Subject: station for laying spacer timbers on sleepers

We cast twin-block sleepers. Before stacking, two men lay a spacer timber across each rail seat by hand. We want a work station to do it: a floor-mounted six-axis arm with its tool, a magazine for the timbers and a section of sleeper conveyor. We need 200 a year for our own and partner plants.

Timbers are 1,625 x 85 x 96 mm, up to 3 mm over width and 10 kg when wet. Sleepers lie across the line on lattice girders 2,600 mm long, whose undersides are 58 mm below the blocks. Belts run at 565 mm, as next door. The rail seats are 1,534 mm apart. Each timber lies along the line, its middle within 10 mm of the seat's. We need a sleeper every 30 s.

The arm stands on a steel plate in our floor, 1,000 mm square and 32 thick, which we tap to your drawing. Square to the line, the seats are 1,382 and 2,916 mm from its middle; the sleeper stops 610 mm along the line from it.

The arm must carry 50 kg, tool included, with 2.09 m from first axis to wrist centre. We want 100°/s on the three main axes and 180°/s on the wrist. The flange is ISO 9409-1-100-6-M8. If a main axis runs away at full load and speed, something mechanical must stop it.

The magazine should hold at least 80 timbers, with its loading edge no higher than 1.6 m. Men lean on its frame: allow 1 kN. The station gets 5 x 4 m of floor, and our crane lifts 1 t per unit.

The hall is damp and full of cement dust. It has 400 V, air at 6 bar and hydraulic oil at up to 100 bar.

The maker is a machine builder with a jobbing foundry nearby. Tooling stops at patterns and drilling jigs.

**Design reasoning**

**A far seat beyond the wrist**

From the floor plate, the near seat is √(1,382² + 610²) = 1,511 mm from axis 1, and the far seat 2,979 mm. The wrist may reach 2,090, so the far seat is 0.89 m out of range.

A longer arm would add 50 x 9.81 x 0.9 = 440 N m at the shoulder, which has no such reserve. A floor track would need a foundation that the site doesn't have. But a wet timber is only 10 of the 50 kg, so I put the missing reach into the tool.

The gap between timbers in a dense magazine is too narrow for jaws, so I grip from above by suction. Four cups under a 980 mm plate serve the near seat. For the far one, a square aluminium tube, bent by 40°, carries two more cups. When the tool tips over by 140° these cups are level, and the outer one lies 960 mm beyond the wrist centre and 191 below it. The wrist then stands 1,959 mm from axis 1, at 96% of the stretch from the shoulder. 

Each cup holds 6,610 mm² x 0.06 N/mm² = 397 N. The near-seat timber is gripped toward one end, with its middle 251 mm beyond the last cup, which then carries about 116 N. The tube's root sees 98 N x 0.74 m plus its own weight, about 83 N m, or 124 with half a g more. Over the 4,100 mm³ of section modulus that the screw holes leave, that is 30 MPa, against a yield of 240.

**The arm and its drives**

The shoulder axis is 170 mm out and 650 up, the lower arm 900 long, and the forearm 1,000 with a 200 offset: 170 + 900 + √(1,000² + 200²) = 2,090. I take the load's centre 250 mm beyond the flange, and estimate the lower arm at 130 kg, the elbow with its motors at 95, and forearm and wrist at 45.

- Axis 2, stretched level: (130 x 0.45 + 95 x 0.9 + 45 x 1.7 + 50 x 2.39) x 9.81 = 3,340 N m. The 26 N m motor gives 4,056 through 156:1 before losses. I rate the axis at 3,400, and its reducer at 4,900.
- Axis 3: (45 x 0.8 + 50 x 1.49) x 9.81 = 1,080 N m, less about 70 for the wrist motors behind it, against 1,200 from the axis and 1,225 from the reducer.
- Axes 4 and 5: 50 x 9.81 x 0.465 = 228 N m, and about 26 for the wrist's own weight. That makes 254, against 260 and 290. Both reducers take 412.
- Axis 6 is rated at 130 N m, enough for a load 0.26 m off the flange's axis, but axis 4 has no reserve for that.
- Axis 1 carries no weight in torque. A 26:94 gear pair and a hollow 34.86:1 reducer make 126:1 and leave the middle free for cables.

The wrist motors sit behind the elbow and drive three concentric shafts, two of which run on through the forearm. Three 7 kg motors at the wrist would load axis 3 by 206 N m and thicken the part that works over the magazine. The price is three spur pairs, mitre gears and a coupled wrist, which the controller has to unravel. The bearing of reducer 4 sees about 910 N m of tilt and is rated for 1,660.

At 200 a year, sand castings suit the big hollow links, because bosses, gear rooms and cable ways come with the core. Weldments would need many fitted pieces for the same rooms. The base is cast iron. Turret, lower arm and tilt fork are ductile iron, for their bearing and stop loads. Elbow, forearm and wrist housing are A356, since their weight hangs on axes 2 and 3. The castings get draft, 2 or 3 mm of stock on machined faces, and threads that can be drilled in jigs. Gears are 16MnCr5, case-hardened; spur flanks are ground and mitres lapped in pairs. Motors, reducers, bearings, seals, suction cups and cylinders are bought.

**Stopping a runaway**

With the arm stretched and loaded I estimate 945 kg m² about axis 1, rotor included. At its full 140°/s that is ½ x 945 x 2.44² = 2.8 kJ. A rubber buffer of this size would take only a fraction of it. I use turned steel cups that fold up and are then replaced, each held by one M8 screw. Axis 1 must turn 180° both ways, so its dog swings a lever against either of two cups. Axes 2 and 3 have a dog on the lower arm between two cast abutments. All cups are first touched one degree beyond the working range.

**A stack that has to rise**

Ten columns of nine timbers stand at 97 mm pitch between 6.35 mm steel dividers. The slots are 90.65 wide, so an 88 mm timber still has 2.65 of play. When it grips, the tool's plate lies partly over the dividers, and at 110 wide it can't follow the timbers down between them, so the stack must come up by eight layers, 768 mm. Two telescopic cylinders raise it by 790. With another 190 of travel downward, a single stage would need 980 of stroke, and there is only about 600 under the yokes.

At 63 bar the first stages push 39 kN. The second stages give 11.4 kN and take over with 60 timbers left: (600 + 228 kg) x 9.81 = 8.1 kN. Valves at the cylinders hold the load.

The conveyor is two narrow lanes, 2,161 mm apart, under the girders' ends. One wide belt would need drums over 2 m long. The side plates stop 65 mm under the belt's top, and the blocks pass above. A motor in one drum of each lane drives it, and encoders keep the lanes in step.

**Cables, assembly and service**

The harness enters at the base's connector panel and rises through axis 1 in a loose 840 mm sleeve, so that each cable twists by itself. It is clamped on both sides of each joint. Covers and glands are split, so they close round a harness with its plugs on. The tool's hose and cable run outside the forearm.

Elbow and wrist are built on benches and bolted on. Most axes are zeroed with a 6 mm gauge pin through two links. Magazine and lanes come in along the floor after the arm. Eight M20 screws reach 30 mm into the 32 mm floor plate.

**Against the brief**

- 2.09 m of reach: met.
- 50 kg: to be tested. With the load's centre 250 mm beyond the flange the drives stay within their ratings, but axis 4 (254 of 260 N m) and axis 2 (3,340 of 3,400) only just, on estimated masses. The parts have to be weighed first, and these two axes need larger motors if they come out heavier.
- Speeds: met, at full load only for short moves. The fastest motor turns at 156 x 100 / 6 = 2,600 rpm, of 3,000. Lifting 50 kg at full stretch and 100°/s takes 5.8 kW at the axis, or about 7 with losses, from a 5.5 kW motor.
- Both seats: reached. Placing within 10 mm: not met yet, as a timber can lie 13 mm too far forward in the magazine, and to be tested once that is mended. I expect the bent tube to sag 6 to 8 mm, and the twist of the tool's upper plate to add about as much, which has to be taught out.
- 30 s a sleeper: to be tested. Four swings of about 120° take 5 s at 100°/s. Gripping, laying, tipping the tool and a refill after every 45 sleepers come on top, and have to be timed.
- Magazine: met, with 90 timbers and a loading edge at 1,440 mm.
- 1 kN on the frame: met on posts, rails and dividers. On their feet alone, the front dividers would give way by 12 mm at their tops to only 10 N, so a bar of 120 x 9.53 mm is welded across them and both front posts. Its top, at 1,310 mm, lies 29 below the layer that the arm draws out over it. At a divider's top, 190 mm above the bar's middle, 1 kN puts 190 N m on 1,075 mm³, which is 177 MPa, or about 200 at the rear corner, against a yield of 355. At the front end of a rail it puts 72 MPa in a post's foot and moves the top 11 mm, since the bar makes both front posts share it; one post alone would see 135 MPa and 22 mm.
- Flange: met, to ISO 9409-1. At the 148 mm that it measures farther back, its rim would be 23 too wide, so the last 20 mm at the tool's end are turned down to 125.
- Belt height and supplies: met, at 565 mm, with 400 V motors, a 6 bar ejector and oil at 63 of 100 bar.
- Floor: not shown yet. The station takes about 4.2 x 3.5 m, or 4.8 x 3.5 with the arm's movements, but cabinet, power pack and fence must still be laid out within the 5 x 4.
- 1 t per unit: met by estimate, with 600 kg of arm, 800 of magazine and 400 per lane.
- Runaway: not met yet on any main axis. The cup of axis 1 should absorb about 2.9 kJ, which leaves almost no reserve, and none if the motor still pushes, as a runaway motor does. On axes 2 and 3 the falling arm's weight comes on top, and their cups fall short too. All three axes need larger cups, sized for the motor's work over the stroke too and proved by a crush test, and a lever, dogs and abutments that bear the higher force. Whether the bearing of reducer 4, which takes 3,320 N m for a moment, stands the harder stop must still be checked.
- Damp and dust: not met yet, and to be tested. Gear rooms are sealed, but the cable mouth on the turret is open, with only a drain below. A split rubber gaiter has to close it round the sleeve, soft enough to follow the cables' twist, or wet cement gets at the 400 V contacts in the base. Its folds and its seat on the deck have to be worked out, and tried over the full turn of axis 1.

Some weak spots stay open. The hose loops across axes 4 and 6 are wear parts. With the tool hanging and the wrist drawn in, the bent tube can hit the lower arm, so the controller must keep to safe paths, with that zone barred before release. It must also grip some timbers of the last layers off their middle, to clear the risen yokes; what the cups then carry is still to be worked out. A timber that isn't pushed back to the magazine's wall when it is loaded can catch on the front bar as the stack sinks. Even if it clears the bar, it can lie up to 13 mm too far forward, and the arm then lays it that far off its seat's middle, where 10 are allowed. In each slot, a bevelled strip behind the bar has to push the timber back as it sinks, and take up most of those 13 mm. The lower arm's cover ledges need a look for shrinkage in the first castings.

I still have to draw the larger cups with their lever, dogs and abutments, the magazine's strips and the gaiter: the model below shows none of them. I won't release it without them.

design.py (build123d, millimetres) builds the pieces and their assembly, and ends with product, the parts list, where each made piece names the folder of its shop programs. Its other words: bodies: what moves as one, the first standing still; joins: how the copies of a body hold; joints: a tree, each at 0 in the pose drawn; stops: copies that meet at the end of a range; couples: gears, screws, belts and cables; followers: pushed along until they touch; order: each copy with the way it comes from, and how far; show: about six seconds of the product at work; stands: false if it is held, hung or bolted down; mounted: what a wall, door or bench holds; pushed: stays until it is moved on; yearly: how many are made in a year; spec: the ratings, loads, sizes and flows of such a product; drives: what moves each axis; tools: tool points with their payload; harnesses: wires and cables with their ends, holds and runs, cut to length; tolerances: datums, sizes and fits that matter, by piece. Part 1 of 7:

FILE: design.py
"""Six-axis handling arm, 50 kg at 2.09 m, with its suction tool and outrigger, timber magazine and sleeper conveyor."""
import math
from collections import namedtuple
from functools import cache

from build123d import *


def circle(count, pcd, start=0.0, at=(0, 0)):
    """Points on a bolt circle."""
    turns = [math.radians(start + 360 * k / count) for k in range(count)]
    return tuple((at[0] + pcd / 2 * math.cos(t), at[1] + pcd / 2 * math.sin(t)) for t in turns)


def corners(wide, high, at=(0, 0)):
    return tuple((at[0] + i * wide / 2, at[1] + j * high / 2) for i, j in ((1, 1), (-1, 1), (-1, -1), (1, -1)))


def shifted(points, at):
    return tuple((u + at[0], v + at[1]) for u, v in points)


Bolts = namedtuple("Bolts", "size length points")
Bearing = namedtuple("Bearing", "bore d wide")
Gear = namedtuple("Gear", "module teeth wide")
Key = namedtuple("Key", "wide high long sunk")
Snap = namedtuple("Snap", "d root rim thick")
Diamond = namedtuple("Diamond", "d long land over")
Motor = namedtuple("Motor", "square across flange flange_t long brake cap pilot pcd screw shaft shaft_long key end_thread")
Reducer = namedtuple("Reducer", "ratio case_d case flange_d flange case_bolts carrier_d carrier carrier_bolts")
Stop = namedtuple("Stop", "at r level dog ends rim pad tilt")

# Axes
SHOULDER_OUT, SHOULDER_HIGH, ARM_LONG, ELBOW_OFFSET, FOREARM_LONG, FLANGE_OUT = 170, 650, 900, 200, 1000, 215
LEAN = 26.5  # the lower arm, forward of upright
SHOULDER_AT, ELBOW_AT = (-SHOULDER_OUT, SHOULDER_HIGH), (0, -ELBOW_OFFSET)
SWING_2, SWING_3 = (-70, 130), (-72, 168)  # from an upright lower arm and a level forearm

# Fits, threads and foundry
PILOT_PLAY, WIDE_PLAY, RUN_PLAY, SLIDE, BACKLASH = 0.05, 0.1, 0.06, 0.03, 0.12
SEAT, PRESS, WARM_SEAT, END_GAP = 0.01, 0.02, 0.025, 0.3
SHRINK = {12: 0.015, 30: 0.025, 52: 0.03}  # the wrist gears' bores are so much under size: the fits carry over twice the peak torque, and the keys back them up
FLANK_STOCK, FLANK_GRADE = 0.05, 6
THIN_SEAT = 0.005  # the fit of each ring of a 6801: both together take 0.0085 of the 0.011 to 0.025 that it has as C3
MITRE_CLOSES, WHEEL_CLOSES = 0.015, 0.02  # a bearing seat under a shrunk hub is ground so much over size, and the hub closes it to a light press
SHIM = 0.5  # chosen at assembly from 0.2 to 0.8, for a mesh's backlash or a bearing pair's preload
STOCK, DRAFT, SPOT_DEEP = 3, 1.5, 2
EDGE_BREAK, WINDOW_RIM = 0.5, 200  # the chamfer on cut edges that a hand meets, and the rim of the smallest opening that takes a hand
PITCH = {3: 0.5, 4: 0.7, 5: 0.8, 6: 1, 8: 1.25, 10: 1.5, 12: 1.75, 16: 2, 20: 2.5}
TAP_DRILL = {3: 2.5, 4: 3.3, 5: 4.2, 6: 5, 8: 6.8, 10: 8.5, 12: 10.2, 16: 14, 20: 17.5}
CLEAR = {3: 3.4, 4: 4.5, 5: 5.5, 6: 6.6, 8: 9, 10: 11, 12: 13.5, 16: 17.5, 20: 22}
SUNK_HEAD = {5: (11.2, 3), 10: (22.4, 6)}  # ISO 10642: across, key
HEAD = {3: (5.5, 2.5), 4: (7, 3), 5: (8.5, 4), 6: (10, 5), 8: (13, 6), 10: (16, 8), 12: (18, 10), 16: (24, 14), 20: (30, 17)}  # ISO 4762: across, key

# Keys to DIN 6885, involute splines, bearings and seals
KEY_4, KEY_5, KEY_6, KEY_8, KEY_10 = Key(4, 4, 10, 2.5), Key(5, 5, 12, 3), Key(6, 6, 22, 3.5), Key(8, 7, 36, 4), Key(10, 8, 56, 5)
ROLL_SPLINE, TUBE_SPLINE, SHAFT_SPLINE = Gear(1.25, 38, 20), Gear(1, 27, 17), Gear(0.6, 17, 12)
RUN_OUT = {ROLL_SPLINE: 17, TUBE_SPLINE: 15, SHAFT_SPLINE: 8}  # a relief behind each spline, for the hob
B6801, B7002, B6806, B6006, B6007, B6009, B6816 = (Bearing(*b) for b in ((12, 21, 5), (15, 32, 9), (30, 42, 7), (30, 55, 13), (35, 62, 14), (45, 75, 16), (80, 100, 10)))
DECK_SEAL, KNUCKLE_SEAL, FLANGE_SEAL = Bearing(70, 85, 8), Bearing(45, 75, 8), Bearing(90, 110, 8)
WR30, WR52, BR21, SNAP_PLAY, BEARING_SUNK = Snap(30, 29.2, 33.8, 1.5), Snap(52, 51, 55.6, 1.5), Snap(21, 21.5, 18, 1.2), 0.1, 3
WASHERS, MITRE_SPACER, WASHER_ROOM = {4: Bearing(4.3, 16, 1.5), 6: Bearing(6.4, 34, 3), 8: Bearing(8.4, 45, 4), 10: Bearing(10.5, 20, 2)}, Bearing(12.1, 16, BEARING_SUNK), 2
SEAT_WASHER, DOWEL = Bearing(6.4, 12, 1.6), (8, 18)  # ISO 7089 and ISO 2338
DIAMOND_PLAY = 0.04  # over the lands of a diamond pin: its hole may then lie 0.1 to 0.16 nearer to its mate, or farther
DIAMOND_COLLAR, DIAMOND_SEAT = (2.5, 1.8), (3, 2)  # how much wider than the pin, and how high; the mating face shuts the collar in
SHIMS = {bore: Bearing(bore + 0.1, d, SHIM) for bore, d in ((12, 18), (15, 21), (30, 37))}  # DIN 988
CORD, GROOVE_WIDE, GROOVE_DEEP, FACE_RING = 2, 2.7, 1.5, 112  # O-rings: squeezed 25%, their grooves 78% full
GASKET_T, GASKET_SET = 3, 2.4  # flat gaskets: squeezed 20%

# Servo motors, with the flanges FF215, FF165 and FF115 of IEC 60072
LARGE = Motor(200, 226, 206, 18, 334, 52, 36, 180, 215, 12, 35, 79, KEY_10, 8)
MEDIUM = Motor(148, 168, 150, 14, 270, 44, 32, 130, 165, 10, 24, 55, KEY_8, 8)
SMALL = Motor(100, 112, 100, 12, 280, 60, 42, 95, 115, 8, 19, 45, KEY_6, 6)
MOTOR_PILOT_HIGH, MOTOR_SHOULDER, PLUG_APART, PLUG_HIGH, PLUG_LONG = 4, 6, 36, 28, 58
SOCKETS, SOCKET_HIGH, END_THREAD_DEEP = (23, 17), 10, 19

# Reducers, with levels along their axes in the frame of the link that carries them
REDUCER_1 = Reducer(34.86, 320, (262, 343), 380, (300, 325), Bolts(10, 40, circle(16, 354, 11.25)), 260, (250, 352), Bolts(16, 50, circle(9, 215, 10)))
REDUCER_2 = Reducer(156, 284, (45, 164), 330, (68, 92), Bolts(12, 40, circle(16, 306, 11.25)), 245, (45, 170), Bolts(16, 50, circle(12, 170, 15)))
REDUCER_3 = Reducer(121, 190, (76, 164), 240, (92, 112), Bolts(10, 35, circle(12, 216, 15)), 160, (76, 170), Bolts(12, 40, circle(10, 104, 0)))
REDUCER_4 = Reducer(36.57, 156, (-196, -146), 186, (-185, -171), Bolts(6, 35, circle(12, 174, 15)), 120, (-193, -141), Bolts(8, 35, circle(12, 96, 15)))
REDUCER_5 = Reducer(41, 156, (-106.5, -56), 194, (-92, -80), Bolts(6, 30, circle(16, 178, 11.25)), 120, (-104, -48), Bolts(10, 60, circle(6, 98, 30)))
REDUCER_6 = Reducer(41, 113, (-165, -133), 133, (-160, -148), Bolts(5, 20, circle(16, 123, 11.25)), 90, (-193, -133), Bolts(8, 25, circle(6, 44, 0)))  # compact cycloidal, size 25
INPUT_6_FOOT = -160

# Base
FOOT, FOOT_R, FOOT_TOP, PAD, PAD_HIGH, BASE_TOP, BASE_WALL = 650, 50, 42, 155, 15, 255, 14
BASE_CEILING = 222
FLARE = ((36, 313, 108), (100, 254, 116), (163, 200, 135), (205, 176, 150), (BASE_TOP + STOCK, 165, 160))  # height, half width, corner radius
POCKET_FROM, POCKET_R, POCKET_BLEND = 146, 55, 9
NECK_BOSSES, NECK_BOSS, BOX_THREADS = circle(4, 356, 22.5)[2:] + circle(4, 356, 67.5)[2:], (18, 222), circle(2, 194, 0, (0, 268))
# The paired screws go into a tapped steel foundation plate, 1000 x 1000 x 32, that the site sets flush in its floor on anchors 430 apart
ANCHORS = Bolts(20, 70, circle(4, 650, 45) + circle(4, 760, 45))
ANCHOR_SEAT = 40
BOTTOM, BOTTOM_R, BOTTOM_T, BOTTOM_DRAIN, BOTTOM_BOLTS = (628, 320), 30, 1.9, 8, Bolts(5, 12, corners(220, 602) + corners(602, 220))  # a cross between the foot's pads
JACK_HOLES, PIN_HOLES = circle(4, 705, 40), circle(4, 705, 50)
BOX_WIDE, BOX_TOP, BOX_R, BOX_FACE, BOX_MID, WINDOW = 280, 210, 20, 326, 125, (228, 122)
PANEL, PANEL_T = (272, 162), 6.35
PANEL_BOLTS = Bolts(5, 16, corners(252, 142) + ((0, 71), (0, -71)))
CONNECTOR_AT, CONNECTOR, CONNECTOR_CUT = (74, 0), (43, 116), (35, 108)  # heavy-duty size 24 B
CONNECTOR_BOLTS = Bolts(4, 10, corners(32, 130, CONNECTOR_AT))
BOARD, BOARD_AT, BOARD_T, STANDOFF = (112, 64), (-54, 14), 1.6, 12
BOARD_BOLTS = Bolts(3, 6, corners(102, 54))
DRAWER, DRAWER_FLANGE, DRAWER_AT = (50, 22, 62), (72, 30, 3), (-54, -36)  # for the encoders' cells
DRAWER_BOLTS = Bolts(3, 8, circle(2, 62, 0, DRAWER_AT))
AIR_AT, EARTH_AT, BASE_EARTH, BASE_EARTH_SEAT, LOCK_WASHER, LUG_T = (26, 36), (26, -40), (0, 165), 170, Bearing(6.4, 11, 0.7), 1
EARTH_BAR, EARTH_BAR_AT, EARTH_WAYS, EARTH_PITCH = (10, 96, 9), (104, 0), 10, 7
EARTH_BAR_BOLTS = Bolts(4, 14, circle(2, 84, 90))
BASE_CLAMP, BASE_CLAMP_SEAT, BASE_PILLAR = (0, 104), 164, (36, 28)  # its screws face the panel's window

# Stop of axis 1: a dog under the skirt swings a lever on the connector box against a steel cup, a degree past 180 either way
# The lever's tip stays inside the finger's path, so the finger meets its flank wherever it was left, and can't pass it before 40 degrees of swing.
# An overrun folds the cup before the lever meets its block, at 37 degrees; the cup is then renewed.
DOG_RADII, DOG_HALF_TURN, DOG_END, DOG_CORNER, DOG_LEVELS, DOG_DOWEL = (163, 191), 33.75, 13, 5, (226, 244, 270), (12, 40)
DOG_SHANK, DOG_FINGER = (46, 17), (32, 12)  # wide, thick
DOG_DOWEL_OVER = 0.018  # m6; each pin is also shut in between two blind holes
DOG_DIAMOND = Diamond(*DOG_DOWEL, 2, 0.02)
LEVER, LEVER_AT, LEVER_T, LEVER_SEAT, LEVER_SWING = (150, 31.75, 22), (0, 296), 25.4, 216, 18  # from its pivot to the tip, wide, and to the heel
LEVER_BOSS, LEVER_NOTCH = 50, (155, 42, 211)  # the notch in the base's neck: radius, half its angle, floor
PIVOT, PIVOT_STUD, PIVOT_SUNK, PIVOT_BOSS = (20, 40), (16, 22), 14, 44
CRUSH_CUP, CRUSH_FLOOR, CRUSH_BOLT = Bearing(23.5, 30, 48), 4, Bolts(8, 20, ((0, 0),))
CRUSH_AT, CRUSH_TILT, CRUSH_LEVEL = 84, 8, 227  # its rim meets the lever so far from the pivot, and it stands square to it at half its stroke
STOP_LUG, STOP_LUG_TOP, STOP_GUSSET, STOP_BLOCK, STOP_BLOCK_AT = (46, 24), 243, (14, 17), (30, 38), (73, 263)
STOP_WING = 26  # the lug's wall runs on so far toward the neck

# Stops of axes 2 and 3: a dog on the lower arm meets a steel cup on a cast abutment of the turret or of the elbow
# Each cup stands square to the dog at half its stroke, and is renewed after an overrun has folded it.
STOP_WIDE, OVERRUN, ABUTMENTS_2, ABUTMENTS_3 = 50, 1, (50, 70), (50, 60)
SHOULDER_CUP, ELBOW_CUP = Bearing(35.5, 40, 70), Bearing(27, 30, 60)
STOP_2 = Stop(SHOULDER_AT, 197, 173, 72, (90 + SWING_2[0], 90 + SWING_2[1]), 176, SHOULDER_CUP[1:], 7)
STOP_3 = Stop(ELBOW_AT, 138, 149, 56, (270 + SWING_3[0], 270 + SWING_3[1]), 127, ELBOW_CUP[1:], 5)

# Zeroing: a gauge pin passes a reamed hole in each link of an axis; axis 6 takes a gauge with two pins
ZERO_PIN, ZERO_1, ZERO_2_R, ZERO_4, ZERO_5_R, ZERO_5_TURN = 6, (-120, 180), 216, (-217, 0), 109, 112
ZERO_3_R, ZERO_3_TURN, ZERO_6 = 145, 225, (-124, -186)

# Cable clamps and glands
TRUNK_D, ARM_TRUNK_D, TAIL_D, BRANCH_D, DRESS_D, HOSE_D, VACUUM_D = 24, 19, 15, 9, 12, 6, 8
CLAMP, CLAMP_SPAN, ARM_GLAND, TOOL_GLAND, GLAND_HIGH = (56, 24, 36), 40, 32, 20, 20  # clamps and glands are split, and close round the laid harness
GLAND_FLANGE, GLAND_BOLTS = (62, 8), Bolts(4, 12, corners(46, 46))
CLIP_OUT = 14

# Turret
SKIRT_D, SKIRT_FOOT, SKIRT_TOP, COLUMN_D, DECK, TURRET_WALL = 412, 244, 351, 330, 436, 14
MOTOR_1_AT, MOTOR_1_FACE, MOTOR_2_FACE = (150, 0), 441, -30
HOOD_D, HOOD_LIP, HOOD_LUG, DECK_RING = 376, 120, (34, 66, 100), (184, 4)
HOOD_RIM = Plane((-SHOULDER_OUT, -115, SHOULDER_HIGH), z_dir=(0.24, 1, -0.075))
SIDE_EYE, SIDE_EYE_SEAT, SIDE_EYE_TURN, BACK_EYE, BACK_EYE_SEAT, EYE_STUD = (0, 418), -180, 24, (-32, 386), 236, (16, 24)
DECK_CLAMP, DECK_CLAMP_SEAT, PROP_TOP = (140, 512), -6, 552  # two clamps, stacked, on a post that props the back abutment
CENTRE_GEAR, PINION_1, CENTRE_GEAR_AT, DECK_BEARING_AT, DECK_SEAL_AT = Gear(2.5, 94, 22), Gear(2.5, 26, 28), 365, 410, 423
CENTRE_BOLTS, CENTRE_PILOT = Bolts(8, 30, circle(6, 115, 30)), 90  # the heads pass the bearing, which is pressed on the gear beforehand
GUARD_BORE, GUARD_FLANGE, GUARD_TOP, GUARD_BOLTS = 64, (108, 6), 430, Bolts(5, 14, circle(4, 94, 45))
MOUTH, MOUTH_FLANGE, MOUTH_R, LINER_LONG, LINER_EDGE = Bearing(58, 80, 11), 3, 9, 192, 1.5  # a bell-mouthed liner turns with the deck, and keeps the harness off the standing tube
SKIRT_LUGS, SKIRT_LUG, SKIRT_LUG_FACE, SKIRT_LUG_SPAN = ((-66, 290), (66, 290)), (30, 84), -214, 56
COLUMN_THREADS = ((-14, 404), (14, 404))

# Lower arm: levels along the arm, y of its inner and outer face
ARM_HUB_R, ARM_TIP_R, ARM_WAIST, ARM_WAIST_SPAN, ARM_WALL, ARM_EDGE = 160, 112, 102, (420, 700), 9, 13
ARM_INNER = ((-175, 183), (0, 187), (135, 205), (280, 232), (416, 250), (560, 257), (680, 250), (790, 229), (900, 203), (1025, 183))
ARM_OUTER = ((-175, 272), (0, 324), (146, 367), (298, 402), (453, 419), (586, 415), (696, 401), (794, 378), (900, 341), (1025, 284))
HUB_FACE, HUB_SEAT, COVER_T, ARM_EARTH = 166, 198, 3.04, (0, -48)
Hub = namedtuple("Hub", "at r reducer mouth cover_d ledge bolts")
HUBS = (Hub((0, 0), ARM_HUB_R, REDUCER_2, 204, 236, 292, Bolts(5, 12, circle(6, 222))), Hub((0, ARM_LONG), ARM_TIP_R, REDUCER_3, 132, 164, 304, Bolts(5, 12, circle(6, 150))))

# Elbow: the origin lies on axis 4, above axis 3
BARREL_D, BARREL_BORE, BARREL_FRONT, BARREL_BACK, BULKHEAD = 210, 186, -140, 222, (140, 165)
DRUM_D, MOTOR_3_FACE, ELBOW_WALL = 244, -22, 11
MOTOR_APART, SIDE_BOX, SIDE_BOX_OUT, SIDE_BOX_HIGH = 132, (80, 157), -217, 150
MOTOR_4_AT, MOTOR_5_AT = (-MOTOR_APART, 0), (0, -MOTOR_APART)
PLATE, PLATE_T, PLATE_BOLTS = 130, 15, Bolts(6, 25, corners(112, 112))
TOP_EYE, TOP_SEAT, TOP_BOSS, BACK_BOSS, BACK_BOSS_SEAT = (-72, 0), 118, (25, 0), (190, 0), 104
DRAIN, DRAIN_SEAT = (160, -30), -200
END_CAP, END_CAP_AT = (52, 7), (118, 0)
FLANK_CLAMPS, FLANK_SEAT = ((40, 26), (178, 26)), 112
COLLAR_D, COLLAR_FACE, COLLAR_SPIGOT, COLLAR_BACK, COLLAR_BOLTS = 220, -161, 9, -120, Bolts(6, 25, circle(12, 198))
WHEEL, PINION, WHEEL_4_AT, WHEEL_5_AT = Gear(2, 88, 16), Gear(2, 44, 18), 96, 120
RETAINER, RETAINER_BOLTS, PINION_RECESS = Bearing(48, 88, 4.76), Bolts(5, 14, circle(4, 73)), 14
ROLL_TUBE_D, ROLL_SEAT, ROLL_BORE, ROLL_FRONT, ROLL_SOCKET = 57.15, 52, 38.1, -145, -126
TUBE_D, TUBE_BORE, SHAFT_D = 34.925, 19.05, 15.875  # bright stock
TUBE_BACK, TUBE_JOINT, SHAFT_BACK, SHAFT_JOINT, BACK_BEARING_AT, SLEEVE_LONG, MUFF = 166, -330, 190, -356, 149, 64, (17.462, 40)
STEADY, STEADY_AT = Bearing(16, 20, 12), -394  # holds the front shaft's end on centre

# Forearm
FOREARM_D, FOREARM_ROOT_D, FOREARM_WALL, FOREARM_FLANGE, NOSE_FLANGE = 110, 124, 8, (192, 20), (156, 14)
NECK_END = 180  # from the wrist centre
FOREARM_END = NECK_END - FOREARM_LONG
NOSE_BOLTS, NOSE_PILOT = Bolts(6, 30, circle(12, 138, 15)), 108
SCREW_SEATS, SEAT_STOCK, SEAT_CUT = (124, 160), 2, 2.5  # the inner face of each flange is turned down to this diameter, for the screws' washers
NOSE_DOWEL, ROOT_DOWEL, ROOT_DIAMOND = (0, -68), (0, -85.5), Diamond(*DOWEL, 1.5, 0.015)  # the pilots centre the forearm, and these keep the zero of axis 4
FOREARM_BOSSES, FOREARM_BOSS_TOP, NAME_PAD, NAME_PAD_AT = (-372, -696), 64, (284, 48), -533

# Wrist: the origin is the wrist centre, the flange points down
NECK_D, KNUCKLE_D, KNUCKLE_BOSS, KNUCKLE_END, KNUCKLE_BORE, QUILL_D, QUILL_FLANGE = 90, 96, 124, 70, 70, 66, (82, 5)
QUILL_SEAT, QUILL_PLAY, QUILL_CLEAR, QUILL_BOLTS = 96, 0.02, 0.5, Bolts(5, 16, circle(6, 88))  # the forearm clears its flange
KNUCKLE_PAD, KNUCKLE_PAD_AT, KNUCKLE_PAD_TOP, CHEEK_STEP, HEAD_BEVEL = (34, 18), (0, 56), 53, (6, 3), (20, 16, 76)
RING_D, RING_INSIDE, CHEEK_R, CHEEK, CHEEK_FLOOR, CHEEK_POCKET_R, CROSS_APART = 200, -55, 65, (73, 106), 84, 53, 100
HEAD_SQUARE, HEAD_ACROSS, HEAD_TOP, HEAD_FACE, SEAL_PLATE_T = 151, 190, -105, -158, 18
HEAD_BOLTS = Bolts(6, 30, circle(4, 170, 45))
CHEEK_BOLTS = Bolts(4, 12, circle(6, 119)[:4] + circle(6, 119, 180, (0, -CROSS_APART))[:4])
CHEEK_COVER_T, DOME_TOP = 3.04, -130
SMALL_MITRE, LARGE_MITRE, CROSS_GEAR = Gear(2.5, 16, 8), Gear(2.5, 24, 10), Gear(2, 50, 12)
SMALL_HUB, LARGE_HUB, LARGE_RECESS, CROSS_GEAR_AT, CROSS_RECESS = (17, 30), (26, 47), 33.5, 94, 101.5  # from the apex
CARTRIDGE_FLANGE, CARTRIDGE_BOLTS = (68, 5), Bolts(4, 10, circle(4, 59, 45))
CARRIER_CAP = (22, 7)  # it shuts the centre bore of reducer 6, through which an anvil backs the input shaft while its mitre is pressed on
FLANGE_D, FLANGE_BACK, FLANGE_RECESS = 148, -178, (63, 6)
FLANGE_RIM = (125, 20)  # the tool's end: across, to ISO 9409-1, and long
FLANGE_SEAT = FLANGE_RECESS[1] + REDUCER_6.carrier_bolts.size - FLANGE_OUT  # the screws' heads stay under the recess
TOOL_BOLTS, TOOL_DOWEL = Bolts(8, 20, circle(6, 100, 30)), (50, 0)  # ISO 9409-1-100-6-M8

# Tool: the origin is the middle of the flange face
UPPER_PLATE, LOWER_PLATE, TOOL_T, POST_D, POST_LONG = (160, 435), (110, 980), 9.53, 34.925, 326
POSTS, CUPS = ((0, -160), (0, 160)), tuple((0, 155 * k - 50) for k in range(4))  # the cups lie toward the middle of the timber
TOOL_UNDER, TOOL_SPIGOT, TOOL_SPIGOT_STEM = -2 * TOOL_T - POST_LONG, 5, (20, 9)
CUP, CUP_LIP, CUP_BOSS, CUP_FOAM, CUP_HIGH = (150, 70), 8, (40, 44, 12), 12, 28
CUP_BOLTS, CUP_PORT, PORT_DEEP = Bolts(5, 25, corners(24, 26)[::2]), -6, 12
EJECTOR, EJECTOR_AT, EJECTOR_PORTS = (56, 90, 45), (-48, 88), {"air": (-12, 22), "plug": (10, 8), "vacuum": (12, -20), "outrigger": (12, -36)}
EJECTOR_BOLTS, TOOL_GLAND_AT = Bolts(5, 50, corners(40, 74)[::2]), (-52, 192)

# Outrigger: a bent tube under the upper plate carries two more cups. With the tool tipped over they face down, and lay the timber on the far rail seat
OUTRIGGER_SQUARE, OUTRIGGER_WALL, OUTRIGGER_Y, UPPER_TAIL = 38.1, 3.175, 250, 55  # the upper plate is so much longer at this end
OUTRIGGER_LEGS, OUTRIGGER_BEND, OUTRIGGER_R = (500, 420), 40, 200  # from axis 6 to the bend, and on to the cups
OUTRIGGER_PLATE, OUTRIGGER_CUPS = (300, 44.45, 9.525), (100, 255)  # the outer cup takes the timber at its middle
ROOT_BOLTS, TIP_BOLTS = Bolts(6, 50, circle(2, 120)), Bolts(6, 50, circle(2, 26))
OUTRIGGER_PIN, PIN_PROUD, PIN_HOLE = (5, 12), 3, 5.3  # two pins, pressed into each plate, place the tube
ROOT_PINS, TIP_PINS = circle(2, 80), ((15, -11), (-15, 11))
TUBE_SPACER = Bearing(6.4, 16, OUTRIGGER_SQUARE - 2 * OUTRIGGER_WALL)  # round each screw, so that it can't crush the tube

# Magazine: the origin is the middle of its foot frame
MAGAZINE_AT, FRAME, FRAME_TUBE, TUBE_WALL = (0, 2008), (1480, 1950), (101.6, 69.85), 4
TIMBER, COLUMNS, LAYERS, COLUMN_PITCH, RACK_AT = (85, 1625, 96), 10, 9, 97, (44, -52)
RACK_LONG, RACK_HIGH, RACK_WIDE, RACK_TUBE = 1642.8, 1440, 1084, (69.85, 41.275)
DIVIDER_WIDE, DIVIDER_T, DIVIDER_EDGE, DIVIDER_BEVEL = 160, 6.35, 1, 15  # the slots take a timber that is 3 over size, and the bevels lead it in
SILL, SILL_PLATE_WIDE, SILL_PLATE_T, WALL_T = 57.15, 175, 9.53, 4.76
FRONT_BAR = (120, 1310)  # high, and the level of its top: the arm draws the timbers out over it
LIFT, LIFT_T, LIFT_TOP, LIFT_NOTCH, BEARER, BEARER_LONG = (1512, 1192), 9.53, 500, (126, 472), 50.8, 930
YOKE_WIDE, YOKE_HIGH, YOKE_LEG, YOKE_BEAM = 870, 430, 88.9, 63.5
RAM_D, RAM_LONG, STAGE_D, LIFT_RANGE = 88, 587, 40, (-190, 290)
ROD_D, TOP_RANGE, RAM_STUD, RAM_BUSH_D = 30, (0, 500), (20, 30), 31.75  # a second stage brings up the lowest layer
VALVE, VALVE_TURN, VALVE_PORT, VALVE_COIL = (90, 50, 60), 135, 30, (36, 68, 110)  # the coil: across, out, top
GUIDE, GUIDE_PAD, GUIDE_LIP, GUIDE_PADS_APART, GUIDE_PLAY, PAD_BOLTS = (1494, 226), (60, 63.5, 63.5), 20, 164, 0.5, Bolts(10, 30, circle(2, 32, 90))
TAB, TABS, BEAM_TABS = (60, 80), (-600, 600), (-800, 0, 800)

# Conveyor and sleeper
LANES, LANE_Y, BEAM, BEAM_T, BEAM_R = (-1068, -3229), 1541, (150, 2622, 500), 15.88, 110
BEAM_WINDOW, BEAM_WINDOWS = (594, 244, 40), ((-525, 263), (525, 263))
DRUMS, DRUM, BELT = ((-1075, 330), (1075, 330)), (450, 112), (110, 10)
DRUM_BOLTS, IDLER_BOLT, DRUM_PLUG_HOLE, LANE_EARTH = Bolts(12, 35, circle(6, 110)), Bolts(20, 60, ((0, 0),)), 56, (900, 120)
TAKE_UP, TAKE_UP_BAR, TAKE_UP_BLOCK, TAKE_UP_LUG, JACK_GAP, JACK_BOLT = 20, (63.5, 22.225), 100, 20, 30, Bolts(10, 80, ((0, 0),))
BED, BED_LONG, BED_BARS, BELT_GUIDE, BELT_GUIDE_HIGH = 50.8, 1680, (-700, 0, 700), (22, 39), 9
BLOCK, BLOCKS, SLEEPER_Y, RAIL_SEAT, GIRDER_DROP = (909, 335, 170), (-1382, -2916), 610, 188, 58

# Frames of the links
ARM = Location((-SHOULDER_OUT, 0, SHOULDER_HIGH), (0, -LEAN, 0))
ELBOW = Pos((ARM * Pos(0, 0, ARM_LONG)).position) * Pos(0, 0, ELBOW_OFFSET)
WRIST = ELBOW * Pos(-FOREARM_LONG, 0, 0)
TOOL = WRIST * Pos(0, 0, -FLANGE_OUT)
OUTRIGGER = TOOL * Pos(0, OUTRIGGER_Y, -TOOL_T - OUTRIGGER_SQUARE / 2)
FLOOR, MAGAZINE = Location(), Pos(*MAGAZINE_AT)
RACK = MAGAZINE * Pos(*RACK_AT)
PANEL_PLACE = Plane((0, BOX_FACE + GASKET_SET + PANEL_T, BOX_MID), (1, 0, 0), (0, -1, 0)).location  # z runs into the base


# ---------------------------------------------------------------- features

def spot(axis, at, level):
    """A point from its level along an axis and its two other coordinates."""
    u, v = at
    return Vector({"X": (level, u, v), "Y": (u, level, v), "Z": (u, v, level)}[axis[-1]])


def sense(up):
    return -1 if up[0] == "-" else 1


def facing(up, level=0, at=(0, 0), turn=0):
    """A place whose z points along "+X", "-Y" and so on."""
    across = (0, 1, 0) if up[-1] == "X" else (1, 0, 0)
    return Plane(spot(up, at, level), across, spot(up, (0, 0), sense(up))).location * Rot(0, 0, turn)


def outline(points, radius=0):
    """A flat face through points in space; one corner radius, or one for each point."""
    face = Face(Wire.make_polygon(points))
    for point, r in zip(points, radius if isinstance(radius, tuple) else [radius] * len(points)):
        if r:
            face = face.fillet_2d(r, [face.vertices().sort_by_distance(point)[0]])
    return face


def prism(axis, points, start, end, radius=0, draft=0):
    """An outline drawn along an axis, narrowing by the draft."""
    face, way = outline([spot(axis, p, start) for p in points], radius), spot(axis, (0, 0), end - start)
    if face.normal_at().dot(way) < 0:
        face = outline([spot(axis, p, start) for p in points[::-1]], radius[::-1] if isinstance(radius, tuple) else radius)
    if not draft:
        return Solid.extrude(face, way)
    flat = Plane(face.center(), z_dir=way)
    return flat.location * Solid.extrude_taper(flat.to_local_coords(face), (0, 0, way.length), draft)


def revolved(axis, points, at=(0, 0)):
    """A closed outline of (radius, level) turned about an axis."""
    return facing(axis, 0, at) * Solid.revolve(outline([(r, 0, z) for r, z in points]), 360, Axis.Z)


def rod(axis, d, start, end, at=(0, 0), draft=0):
    """A cylinder between two levels, narrowing by the draft."""
    return revolved(axis, [(0, start), (d / 2, start), (d / 2 - abs(end - start) * math.tan(math.radians(draft)), end), (0, end)], at)


def ridge(axis, base, level, tip):
    """A rib of triangular section that runs out to a point."""
    foot = [spot(axis, at, level) for at in base]
    return Solid(Shell([outline(foot), *[outline([foot[k - 1], foot[k], Vector(tip)]) for k in range(3)]])).fix()


def octagon(square, across):
    """A square with its corners cut off."""
    a, b = square / 2, across / math.sqrt(2) - square / 2
    return ((a, b), (b, a), (-b, a), (-a, b), (-a, -b), (-b, -a), (b, -a), (a, -b))


def hexagon(flats):
    return circle(6, flats / math.cos(math.radians(30)))


def steps(start, *rows, edge=0.5, bore=False):
    """(radius, level) along a stepped shaft or bore, from rows of (diameter, end), with a lead-in on every proud corner."""
    way, points = -1 if bore else 1, []
    for k, (d, end) in enumerate(rows):
        rises = [way * (d - rows[j][0]) / 2 if 0 <= j < len(rows) else 2 * edge for j in (k - 1, k + 1)]
        first, last = (edge if rise > 1.2 * edge else 0 for rise in rises)
        points += [(d / 2 - way * first, start), (d / 2, start + first), (d / 2, end - last), (d / 2 - way * last, end)]
        start = end
    return list(dict.fromkeys(points))


def spigot(bore):
    return bore - (WIDE_PLAY if bore > 150 else PILOT_PLAY)


def bores(start, *rows, edge=0.5):
    return steps(start, *rows, edge=edge, bore=True)


Profile = namedtuple("Profile", "outside inside", defaults=[()])


def turned(profile):
    inside = profile.inside or [(0, profile.outside[0][1]), (0, profile.outside[-1][1])]
    return revolved("Z", [*profile.outside, *inside[::-1]])


# Machined features. Levels are the piece's own coordinates; a Round with a lead-in is a fit, and a sealed one has an O-ring.
Round = namedtuple("Round", "name d top floor at core lead sealed", defaults=[(0, 0), 0, 0, False])
FaceGroove = namedtuple("FaceGroove", "name d top")
Groove = namedtuple("Groove", "name d root start wide")
Flat = namedtuple("Flat", "name size top floor at r", defaults=[(0, 0), 8])
Drilled = namedtuple("Drilled", "name points d top deep sink", defaults=[0])
Spotted = namedtuple("Spotted", "name points d top deep")
Reamed = namedtuple("Reamed", "name points d top deep")
Tapped = namedtuple("Tapped", "name points d top deep fine", defaults=[0])


def tapped(name, bolts, top, grip, at=(0, 0)):
    """Threads for screws that clamp a given thickness."""
    return Tapped(name, shifted(bolts.points, at), bolts.size, top, round(bolts.length - grip + 2 * PITCH[bolts.size], 1))


def studded(name, stud, points, top):
    return tapped(name, Bolts(*stud, points), top, 0)


def collar_seat(pin, at, top):
    return Drilled("seat of the diamond pin's collar", (at,), pin.d + DIAMOND_SEAT[0], top, DIAMOND_SEAT[1])


def grease_ports(points, top, deep):
    return Tapped("grease ports", points, 10, top, deep, 1)


def earth_thread(at, top):
    return Tapped("earth thread", (at,), 6, top, 9)


def zero_hole(at, top, deep=10):
    return Reamed("zeroing pin hole", (at,), ZERO_PIN, top, deep)


def dowel_hole(at, top):
    return Reamed("dowel hole", (at,), DOWEL[0], top, DOWEL[1] / 2 + 0.5)


def spot_faces(bolts, top, at=(0, 0)):
    return Spotted("screw seats", shifted(bolts.points, at), HEAD[bolts.size][0] + 2, top, SPOT_DEEP)


def ring_groove(bore, start):
    return Groove("O-ring groove", bore, bore - 2 * GROOVE_DEEP, start, GROOVE_WIDE)


def snap_groove(snap, level, side):
    """For a snap ring on one side of the face that it holds."""
    wide = snap.thick + SNAP_PLAY
    return Groove("snap ring groove", snap.d, snap.root, min(level, level + side * wide), wide)


def stepped(pilot):
    """A sealed pilot as the step for its O-ring and the bore below."""
    floor = pilot.top + math.copysign(GROOVE_DEEP, pilot.floor - pilot.top)
    return Round("O-ring step", pilot.d + 2 * GROOVE_WIDE, pilot.top, floor, pilot.at, pilot.core), pilot._replace(top=floor, sealed=False)


def cleared(name, bolts, top, thick, at=(0, 0), sink=0):
    return Drilled(name, shifted(bolts.points, at), CLEAR[bolts.size], top, thick + 0.5, sink)


def pilot_hole(cut):
    """Diameter and full depth of the drilled hole under a feature."""
    if isinstance(cut, Tapped):
        return cut.d - cut.fine if cut.fine else TAP_DRILL[cut.d], cut.deep + 2 * PITCH[cut.d]
    if isinstance(cut, Reamed):
        return cut.d - (0.2 if cut.d <= 13 else 0.5), cut.deep + 0.6
    return cut.d, cut.deep


def cutters(up, cut):
    if isinstance(cut, FaceGroove):
        return [revolved(up[-1], corners(GROOVE_WIDE, GROOVE_DEEP, ((cut.d + GROOVE_WIDE) / 2, cut.top - sense(up) * GROOVE_DEEP / 2)))]
    if isinstance(cut, Groove):
        return [revolved(up[-1], corners(abs(cut.d - cut.root), cut.wide, (cut.d / 2, cut.start + cut.wide / 2)))]
    if isinstance(cut, Round) and cut.sealed:
        return [tool for part in stepped(cut) for tool in cutters(up, part)]
    if isinstance(cut, Round):
        r, lead = cut.d / 2, cut.lead
        points = [(0, cut.top), (r + lead, cut.top), (r, cut.top - sense(up) * lead), (r, cut.floor), (0, cut.floor)]
        return [revolved(up[-1], list(dict.fromkeys(points)), cut.at)]
    if isinstance(cut, Flat):
        return [prism(up, corners(*cut.size, cut.at), cut.top, cut.floor, min(cut.r, min(cut.size) / 2 - 0.001))]
    (d, deep), r = pilot_hole(cut), cut.d / 2
    d, sunk = cut.d if isinstance(cut, Reamed) else d, max(getattr(cut, "sink", 0) / 2 - r, 0)
    tip = 0 if isinstance(cut, Spotted) else 0.3 * d
    hole = revolved("Z", list(dict.fromkeys([(0, 0), (r + sunk, 0), (r, -sunk), (r, -cut.deep), (d / 2, -cut.deep), (d / 2, -deep), (0, -deep - tip)])))
    return [facing(up, cut.top, point) * hole for point in cut.points]


def machine(sides, place=FLOOR):
    """Takes the machined features of each side off the part being built."""
    add([place * tool for up, cuts in sides.items() for cut in cuts for tool in cutters(up, cut)], mode=Mode.SUBTRACT)


ABUTMENT_CUTS = {"+Z": [tapped("cup thread", CRUSH_BOLT, 0, CRUSH_FLOOR)]}


def buffer_seats(stop):
    """At each end of the travel: z points at the dog's flank, x away from the axis."""
    seats, (d, long) = [], stop.pad
    for side, end in zip((-1, 1), stop.ends):
        out, ahead = (spot("Y", circle(1, 2, end + side * turn)[0], 0) for turn in (OVERRUN, OVERRUN + 90))
        rim = Plane(spot("Y", stop.at, stop.level) + out * (stop.r - d / 2) + ahead * stop.dog / 2, out, -ahead).location
        seats.append(rim * Rot(0, stop.tilt, 0) * Pos(d / 2, 0, -long))
    return seats


def abutments(stop, depths, root):
    half, blocks = STOP_WIDE / 2 + 1, []
    for seat, deep in zip(buffer_seats(stop), depths):
        plan = [(seat * Pos(u, 0, -v)).position for u, v in ((-3 * half, 0), (half, 0), (half, deep / 2), (0, deep), (-3 * half, deep))]
        blocks.append(prism("Y", [(at.X, at.Z) for at in plan], root, stop.level + half, (0, 1, 12, 12, 6)) - rod("Y", 2 * stop.rim, root, stop.level + half, stop.at))
    return blocks


def keyseat(name, key, d, level):
    return Flat(name, (key.wide, key.long), d / 2 + 0.1, d / 2 - key.sunk, (0, level), key.wide / 2)


def keyway_top(key, d):
    return d / 2 - key.sunk + key.high + 0.3


def keyway(key, d, start, end):
    top = keyway_top(key, d)
    return prism("Z", corners(top, key.wide, (top / 2, 0)), start, end)


def tip_d(gear):
    return gear.module * (gear.teeth + 2)


def tooth_angle(module, teeth, radius, backlash=BACKLASH):
    """Half the angle that a 20 degree involute tooth fills at a radius."""
    pitch_r, pressure = module * teeth / 2, math.radians(20)
    roll = math.acos(min(1, pitch_r * math.cos(pressure) / radius))
    return (math.pi * module / 2 - backlash) / (2 * pitch_r) + math.tan(pressure) - pressure - math.tan(roll) + roll


def spur_teeth(gear, start, backlash=BACKLASH, heights=(-1.25, 0, 1)):
    pitch_r, step = gear.module * gear.teeth / 2, 2 * math.pi / gear.teeth
    radii = [pitch_r + gear.module * k for k in heights]

    def flank(k, side):
        turns = [k * step + side * tooth_angle(gear.module, gear.teeth, r, backlash) for r in radii]
        return [Vector(r * math.cos(t), r * math.sin(t), start) for r, t in zip(radii, turns)]

    edges = []
    for k in range(gear.teeth):
        rise, fall = flank(k, -1), flank(k, 1)[::-1]
        edges += [Edge.make_three_point_arc(*rise), Edge.make_line(rise[-1], fall[0]), Edge.make_three_point_arc(*fall), Edge.make_line(fall[-1], flank(k + 1, -1)[0])]
    return Solid.extrude(Face(Wire(edges)), (0, 0, gear.wide))


def spline_bore(spline):
    return spline.module * (spline.teeth - 1)


def spline_way(spline, start, end):
    """What the broach takes out of a splined hub."""
    return spur_teeth(spline._replace(wide=end - start), start, 0, (-0.6, 0.3, 1.2))

def toothed(gear, profile):
    """Adds a turned blank whose first step is hobbed to the part being built."""
    root = gear.module * (gear.teeth / 2 - 1.25) - 0.5
    add(spur_teeth(gear, profile.outside[0][1]))
    add(turned(Profile(list(dict.fromkeys((min(r, root), z) for r, z in profile.outside)))))
    add(turned(Profile(profile.inside)), mode=Mode.SUBTRACT)


def mitre_gap(gear):
    """One tooth gap of a straight mitre gear, in the plane at distance 1 from the apex."""
    virtual = gear.teeth * math.sqrt(2)
    cone, side = gear.module * virtual / 2, []
    for k, share in ((-1.33, 0.4), *[(0.19 * step - 1.18, 1) for step in range(13)]):
        q = cone + gear.module * k
        half = share * (math.pi / gear.teeth - math.sqrt(2) * tooth_angle(gear.module, virtual, q))
        side.append((q / (2 * cone - q) * math.cos(half), q / (2 * cone - q) * math.sin(half)))
    return [(x, -y) for x, y in side[::-1]] + side


def mitre_profile(gear, hub, hub_d, bore, recess=()):
    """The turned blank of a mitre gear, its apex at the origin."""
    pitch_r, rise = gear.module * gear.teeth / 2, gear.module / math.sqrt(2)
    toe = 1 - gear.wide / (pitch_r * math.sqrt(2))
    face = [(2 * pitch_r * toe - hub[0], hub[0]), ((pitch_r + rise) * toe, (pitch_r - rise) * toe)]
    outside = [face[1], (pitch_r + rise, pitch_r - rise), (pitch_r - 4, pitch_r + 4), (hub_d / 2, pitch_r + 4), (hub_d / 2, hub[1] - 0.3), (hub_d / 2 - 0.3, hub[1])]
    return Profile(outside, [face[1], face[0], *bores(hub[0], *recess, (bore, hub[1]))])


Tube = namedtuple("Tube", "wide high long mitres cuts", defaults=[(0, 0), None])


def box_tube(sizes):
    """Rectangular tube along y, centred; each mitre shortens its -x side by so much."""
    with BuildPart() as tube:
        with BuildSketch(Plane.XZ):
            RectangleRounded(sizes.wide, sizes.high, TUBE_WALL + 1)
            RectangleRounded(sizes.wide - 2 * TUBE_WALL, sizes.high - 2 * TUBE_WALL, 1, mode=Mode.SUBTRACT)
        extrude(amount=sizes.long / 2, both=True)
        for end, mitre in zip((-1, 1), sizes.mitres):
            if mitre:
                split(bisect_by=Plane((sizes.wide / 2, end * sizes.long / 2, 0), z_dir=(mitre, -end * sizes.wide, 0)))
        if sizes.cuts:
            machine(sizes.cuts)
    return tube.part


# ---------------------------------------------------------------- base

def clamp_bolts(at, across=True):
    return Bolts(6, 45, circle(2, CLAMP_SPAN, 0 if across else 90, at))


def crush_seat(side):
    """On the face of a stop lug: z points along its cup at the lever, x lies level."""
    rim = Pos(*LEVER_AT, CRUSH_LEVEL) * Rot(0, 0, side * LEVER_SWING) * Pos(side * LEVER[1] / 2, -CRUSH_AT) * Rot(0, 0, side * CRUSH_TILT)
    return rim * Plane((side * CRUSH_CUP.wide, -CRUSH_CUP.d / 2), (0, -side, 0), (-side, 0, 0)).location


CRUSH_SEATS, STOP_LUG_CUTS = [crush_seat(side) for side in (1, -1)], {"-Z": [Tapped("cup thread", CRUSH_BOLT.points, CRUSH_BOLT.size, -STOP_LUG[1], STOP_LUG[1] + 3)]}
BASE_CUTS = {
    "-Z": [*[Flat("foot pad", (PAD + 8, PAD + 8), -STOCK, 0, at) for at in corners(FOOT - PAD, FOOT - PAD)],
           spot_faces(REDUCER_1.carrier_bolts, BASE_CEILING), tapped("bottom plate threads", BOTTOM_BOLTS, PAD_HIGH, BOTTOM_T)],
    "+Z": [Round("top face", 344, BASE_TOP + STOCK, BASE_TOP, core=250),
           Round("carrier seat", REDUCER_1.carrier_d, BASE_TOP, REDUCER_1.carrier[0], core=116, lead=1),
           Round("lever seat", LEVER_BOSS + 4, LEVER_SEAT + STOCK, LEVER_SEAT, LEVER_AT),
           cleared("carrier screw holes", REDUCER_1.carrier_bolts, REDUCER_1.carrier[0], 30),
           Spotted("anchor seats", ANCHORS.points, 40, FOOT_TOP, FOOT_TOP - ANCHOR_SEAT),
           cleared("anchor holes", ANCHORS, ANCHOR_SEAT, ANCHOR_SEAT + STOCK),
           Drilled("clamping holes", JACK_HOLES, 8.5, FOOT_TOP, FOOT_TOP + STOCK + 1),
           Reamed("locating pin holes", PIN_HOLES, 12, FOOT_TOP, FOOT_TOP + STOCK + 1),
           Round("pivot seat", PIVOT[0], LEVER_SEAT, LEVER_SEAT - PIVOT_SUNK, LEVER_AT), Tapped("pivot thread", (LEVER_AT,), PIVOT_STUD[0], LEVER_SEAT - PIVOT_SUNK, PIVOT_BOSS - PIVOT_SUNK + 5),
           Tapped("accessory threads", BOX_THREADS, 6, BOX_TOP, 9), zero_hole(ZERO_1, STOP_LUG_TOP)],
    "+Y": [tapped("panel threads", PANEL_BOLTS, BOX_FACE, PANEL_T + GASKET_SET, (0, BOX_MID)), earth_thread(BASE_EARTH, BASE_EARTH_SEAT),
           tapped("clamp threads", clamp_bolts(BASE_CLAMP, False), BASE_CLAMP_SEAT, CLAMP[2])]}


def stop_lug(side):
    """A wall behind the cup, with a gusset on each side of its screw, and a wing toward the neck."""
    (wide, thick), foot, top = STOP_LUG, BOX_TOP - 10 - CRUSH_LEVEL, STOP_LUG_TOP - CRUSH_LEVEL
    with BuildPart() as lug:
        add(prism("X", ((foot, 0), (top, 0), (top, -thick), (foot + 12, -thick - STOP_GUSSET[1]), (foot, -thick - STOP_GUSSET[1])), -wide / 2, wide / 2))
        add(prism("Z", corners(wide - 2 * STOP_GUSSET[0], 40, (0, 8)), -thick, -2 * thick, 4), mode=Mode.SUBTRACT)
        add(prism("X", ((foot, 0), (top, 0), (top, -thick), (foot, -thick)), side * wide / 2, side * (wide / 2 + STOP_WING)))
    return lug.part


def lever_notch():
    """Room for the lever's tip in the neck, open upward."""
    radius, turn, floor = LEVER_NOTCH
    fan = [LEVER_AT, *[circle(1, 4 * radius, side * turn - 90, LEVER_AT)[0] for side in (-1, 1)]]
    return rod("Z", 2 * radius, floor, BASE_TOP + 20, LEVER_AT, -DRAFT) & prism("Z", fan, floor, BASE_TOP + 20)


def corner_pockets(start, floor):
    return [prism("Z", corners(300, 300, at), floor, BASE_TOP + 20, POCKET_R + POCKET_FROM - start, -DRAFT) for at in corners(2 * start + 300, 2 * start + 300)]


@cache
def base_skin():
    with BuildPart() as skin:
        add(prism("Z", corners(FOOT, FOOT), PAD_HIGH, FOOT_TOP, FOOT_R, 3))
        fillet(skin.edges().group_by(Axis.Z)[-1], 10)
        pad = prism("Z", corners(PAD - 2, PAD - 2, ((FOOT - PAD) / 2,) * 2), PAD_HIGH, -STOCK, (FOOT_R, 8, 30, 8), 3)
        rib = prism("Z", ((215, -22), (296, -10), (296, 10), (215, 22)), FOOT_TOP - 4, 100, 8, 4) & prism("Y", ((200, 30), (300, 30), (300, 48), (222, 92), (200, 92)), -30, 30)
        with PolarLocations(0, 4):
            add(pad)
        with PolarLocations(0, 4, 45):
            add(rib)
        flare = Solid.make_loft([outline([(x, y, z) for x, y in corners(2 * half, 2 * half)], r).outer_wire() for z, half, r in FLARE])
        pockets = corner_pockets(POCKET_FROM, 20)
        pocketed = flare.cut(*pockets).solid()
        add(pocketed.fillet(POCKET_BLEND, new_edges(flare, *pockets, combined=pocketed).filter_by_position(Axis.Z, FOOT_TOP, BASE_TOP)))
        add(lever_notch(), mode=Mode.SUBTRACT)
        half = BOX_WIDE / 2
        add(prism("Y", ((half + 3, PAD_HIGH), (half - 1, BOX_TOP), (1 - half, BOX_TOP), (-half - 3, PAD_HIGH)), 70, BOX_FACE, (0, BOX_R, BOX_R, 0)))
        add([rod("Z", NECK_BOSS[0], BOX_TOP - 20, NECK_BOSS[1], at, 3) for at in NECK_BOSSES])
        add(rod("Z", LEVER_BOSS, BOX_TOP - 2, LEVER_SEAT + STOCK, LEVER_AT, 3))
        add([seat * stop_lug(side) for seat, side in zip(CRUSH_SEATS, (1, -1))])
        add([prism("Z", corners(*STOP_BLOCK, (side * STOP_BLOCK_AT[0], STOP_BLOCK_AT[1])), BOX_TOP - 2, STOP_LUG_TOP, 4) for side in (1, -1)])
        add(rod("Z", 26, BOX_TOP - 10, STOP_LUG_TOP, ZERO_1, 3))
    return skin.part


@cache
def base_room():
    with BuildPart() as room:
        side = ((282, -10), (282, 52), (237, 100), (183, 163), (160, 205), (152, BASE_CEILING))
        vault = [*side, *[(-half, z) for half, z in side[::-1]]]
        add(prism("X", vault, -300, 300) & prism("Y", vault, -300, 300))
        add(revolved("Z", [(0, -10), (400, -10), (286, 100), (204, 163), (168, 205), (156, BASE_CEILING), (0, BASE_CEILING)]), mode=Mode.INTERSECT)
        add(corner_pockets(POCKET_FROM - BASE_WALL, -20), mode=Mode.SUBTRACT)
        add(prism("Y", corners(BOX_WIDE - 2 * BASE_WALL - 4, 150, (0, BOX_MID - 6)), 60, BOX_FACE - 16, 10))
        add(prism("Y", corners(*WINDOW, (0, BOX_MID)), BOX_FACE - 20, BOX_FACE + 10, 6))
        pillar = (BASE_CLAMP[0], BASE_CLAMP_SEAT - BASE_PILLAR[1] / 2)
        add(prism("Z", corners(*BASE_PILLAR, pillar), BASE_CLAMP[1] - CLAMP[0] / 2 - 4, BASE_TOP, 5), mode=Mode.SUBTRACT)
        add(rod("Y", 20, pillar[1], BASE_EARTH_SEAT, BASE_EARTH), mode=Mode.SUBTRACT)
        add(rod("Z", 36, LEVER_SEAT - PIVOT_BOSS, BOX_TOP, LEVER_AT), mode=Mode.SUBTRACT)  # a boss for the pivot's thread
        add(prism("Z", corners(BOX_WIDE, 150, (0, 200)), BOX_MID + WINDOW[1] / 2, BASE_TOP), mode=Mode.SUBTRACT)  # a thicker roof under the stop and its notch
        add(rod("Z", 120, BASE_CEILING - 5, BASE_TOP + 10))
        add(rod("Z", REDUCER_1.carrier_d - 2 * STOCK, REDUCER_1.carrier[0] + STOCK, BASE_TOP + 10))
    return room.part


def make_base():
    with BuildPart() as base:
        add(base_skin())
        add(base_room(), mode=Mode.SUBTRACT)
        machine(BASE_CUTS)
        for seat in CRUSH_SEATS:
            machine(STOP_LUG_CUTS, seat)
    return base.part


def dog_edge(radius):
    """Corners of the tangents to an arc about axis 1, which run on a little past its ends."""
    end = (Rot(0, 0, DOG_HALF_TURN) * Pos(DOG_END, -radius)).position
    return [(end.X, end.Y), (0, -radius / math.cos(math.radians(DOG_HALF_TURN))), (-end.X, end.Y)]


DOG_BOLTS, DOG_DOWELS = Bolts(REDUCER_1.case_bolts.size, 70, REDUCER_1.case_bolts.points[10:14]), circle(16, sum(DOG_RADII))[11:14:2]  # four of the reducer's screws; the round dowel takes the blow, and the diamond pin its moment
DOG_PLAN, DOG_ROUNDS = dog_edge(DOG_RADII[0]) + dog_edge(DOG_RADII[1])[::-1], tuple(r for radius in DOG_RADII for r in (DOG_CORNER, radius, DOG_CORNER))
SHANK_PLAN, FINGER_PLAN = (corners(wide, thick, (0, thick / 2 + 1 - DOG_RADII[1])) for wide, thick in (DOG_SHANK, DOG_FINGER))
DOG_CUTS = {"+Z": [cleared("screw holes", DOG_BOLTS, REDUCER_1.flange[0], REDUCER_1.flange[0] - DOG_LEVELS[2]), Reamed("dowel holes", DOG_DOWELS, DOG_DOWEL[0], REDUCER_1.flange[0], DOG_DOWEL[1] / 2),
                   collar_seat(DOG_DIAMOND, DOG_DOWELS[1], REDUCER_1.flange[0])]}


def make_stop_dog():
    with BuildPart() as dog:
        add(prism("Z", DOG_PLAN, DOG_LEVELS[2], REDUCER_1.flange[0], DOG_ROUNDS))
        add(prism("Z", SHANK_PLAN, *DOG_LEVELS[1:], DOG_CORNER))
        add(prism("Z", FINGER_PLAN, *DOG_LEVELS[:2], DOG_CORNER))
        machine(DOG_CUTS)
    return dog.part


def make_stop_lever():
    return sawn_block(BARS["stop lever"])


# ---------------------------------------------------------------- turret

def motor_bolts(motor, at=(0, 0)):
    return Bolts(motor.screw, {18: 35, 14: 30, 12: 25}[motor.flange_t], circle(4, motor.pcd, 45, at))


GREASE_1, GREASE_2 = ((70, 114), (70, -114)), circle(1, 316, 60, SHOULDER_AT) + circle(1, 316, 270, SHOULDER_AT)
DECK_CLAMP_BOLTS, ZERO_LUG = clamp_bolts(DECK_CLAMP, False)._replace(length=80), (SKIRT_FOOT + 4, SKIRT_FOOT + 28)
SIDE_EYE_PLACE, SIDE_EYE_CUTS = Rot(0, 0, SIDE_EYE_TURN) * facing("-Y", SIDE_EYE_SEAT, SIDE_EYE, 90), {"+Z": [studded("eye thread", EYE_STUD, ((0, 0),), 0)]}
MOUTH_AT = DECK_SEAL_AT + DECK_SEAL.wide
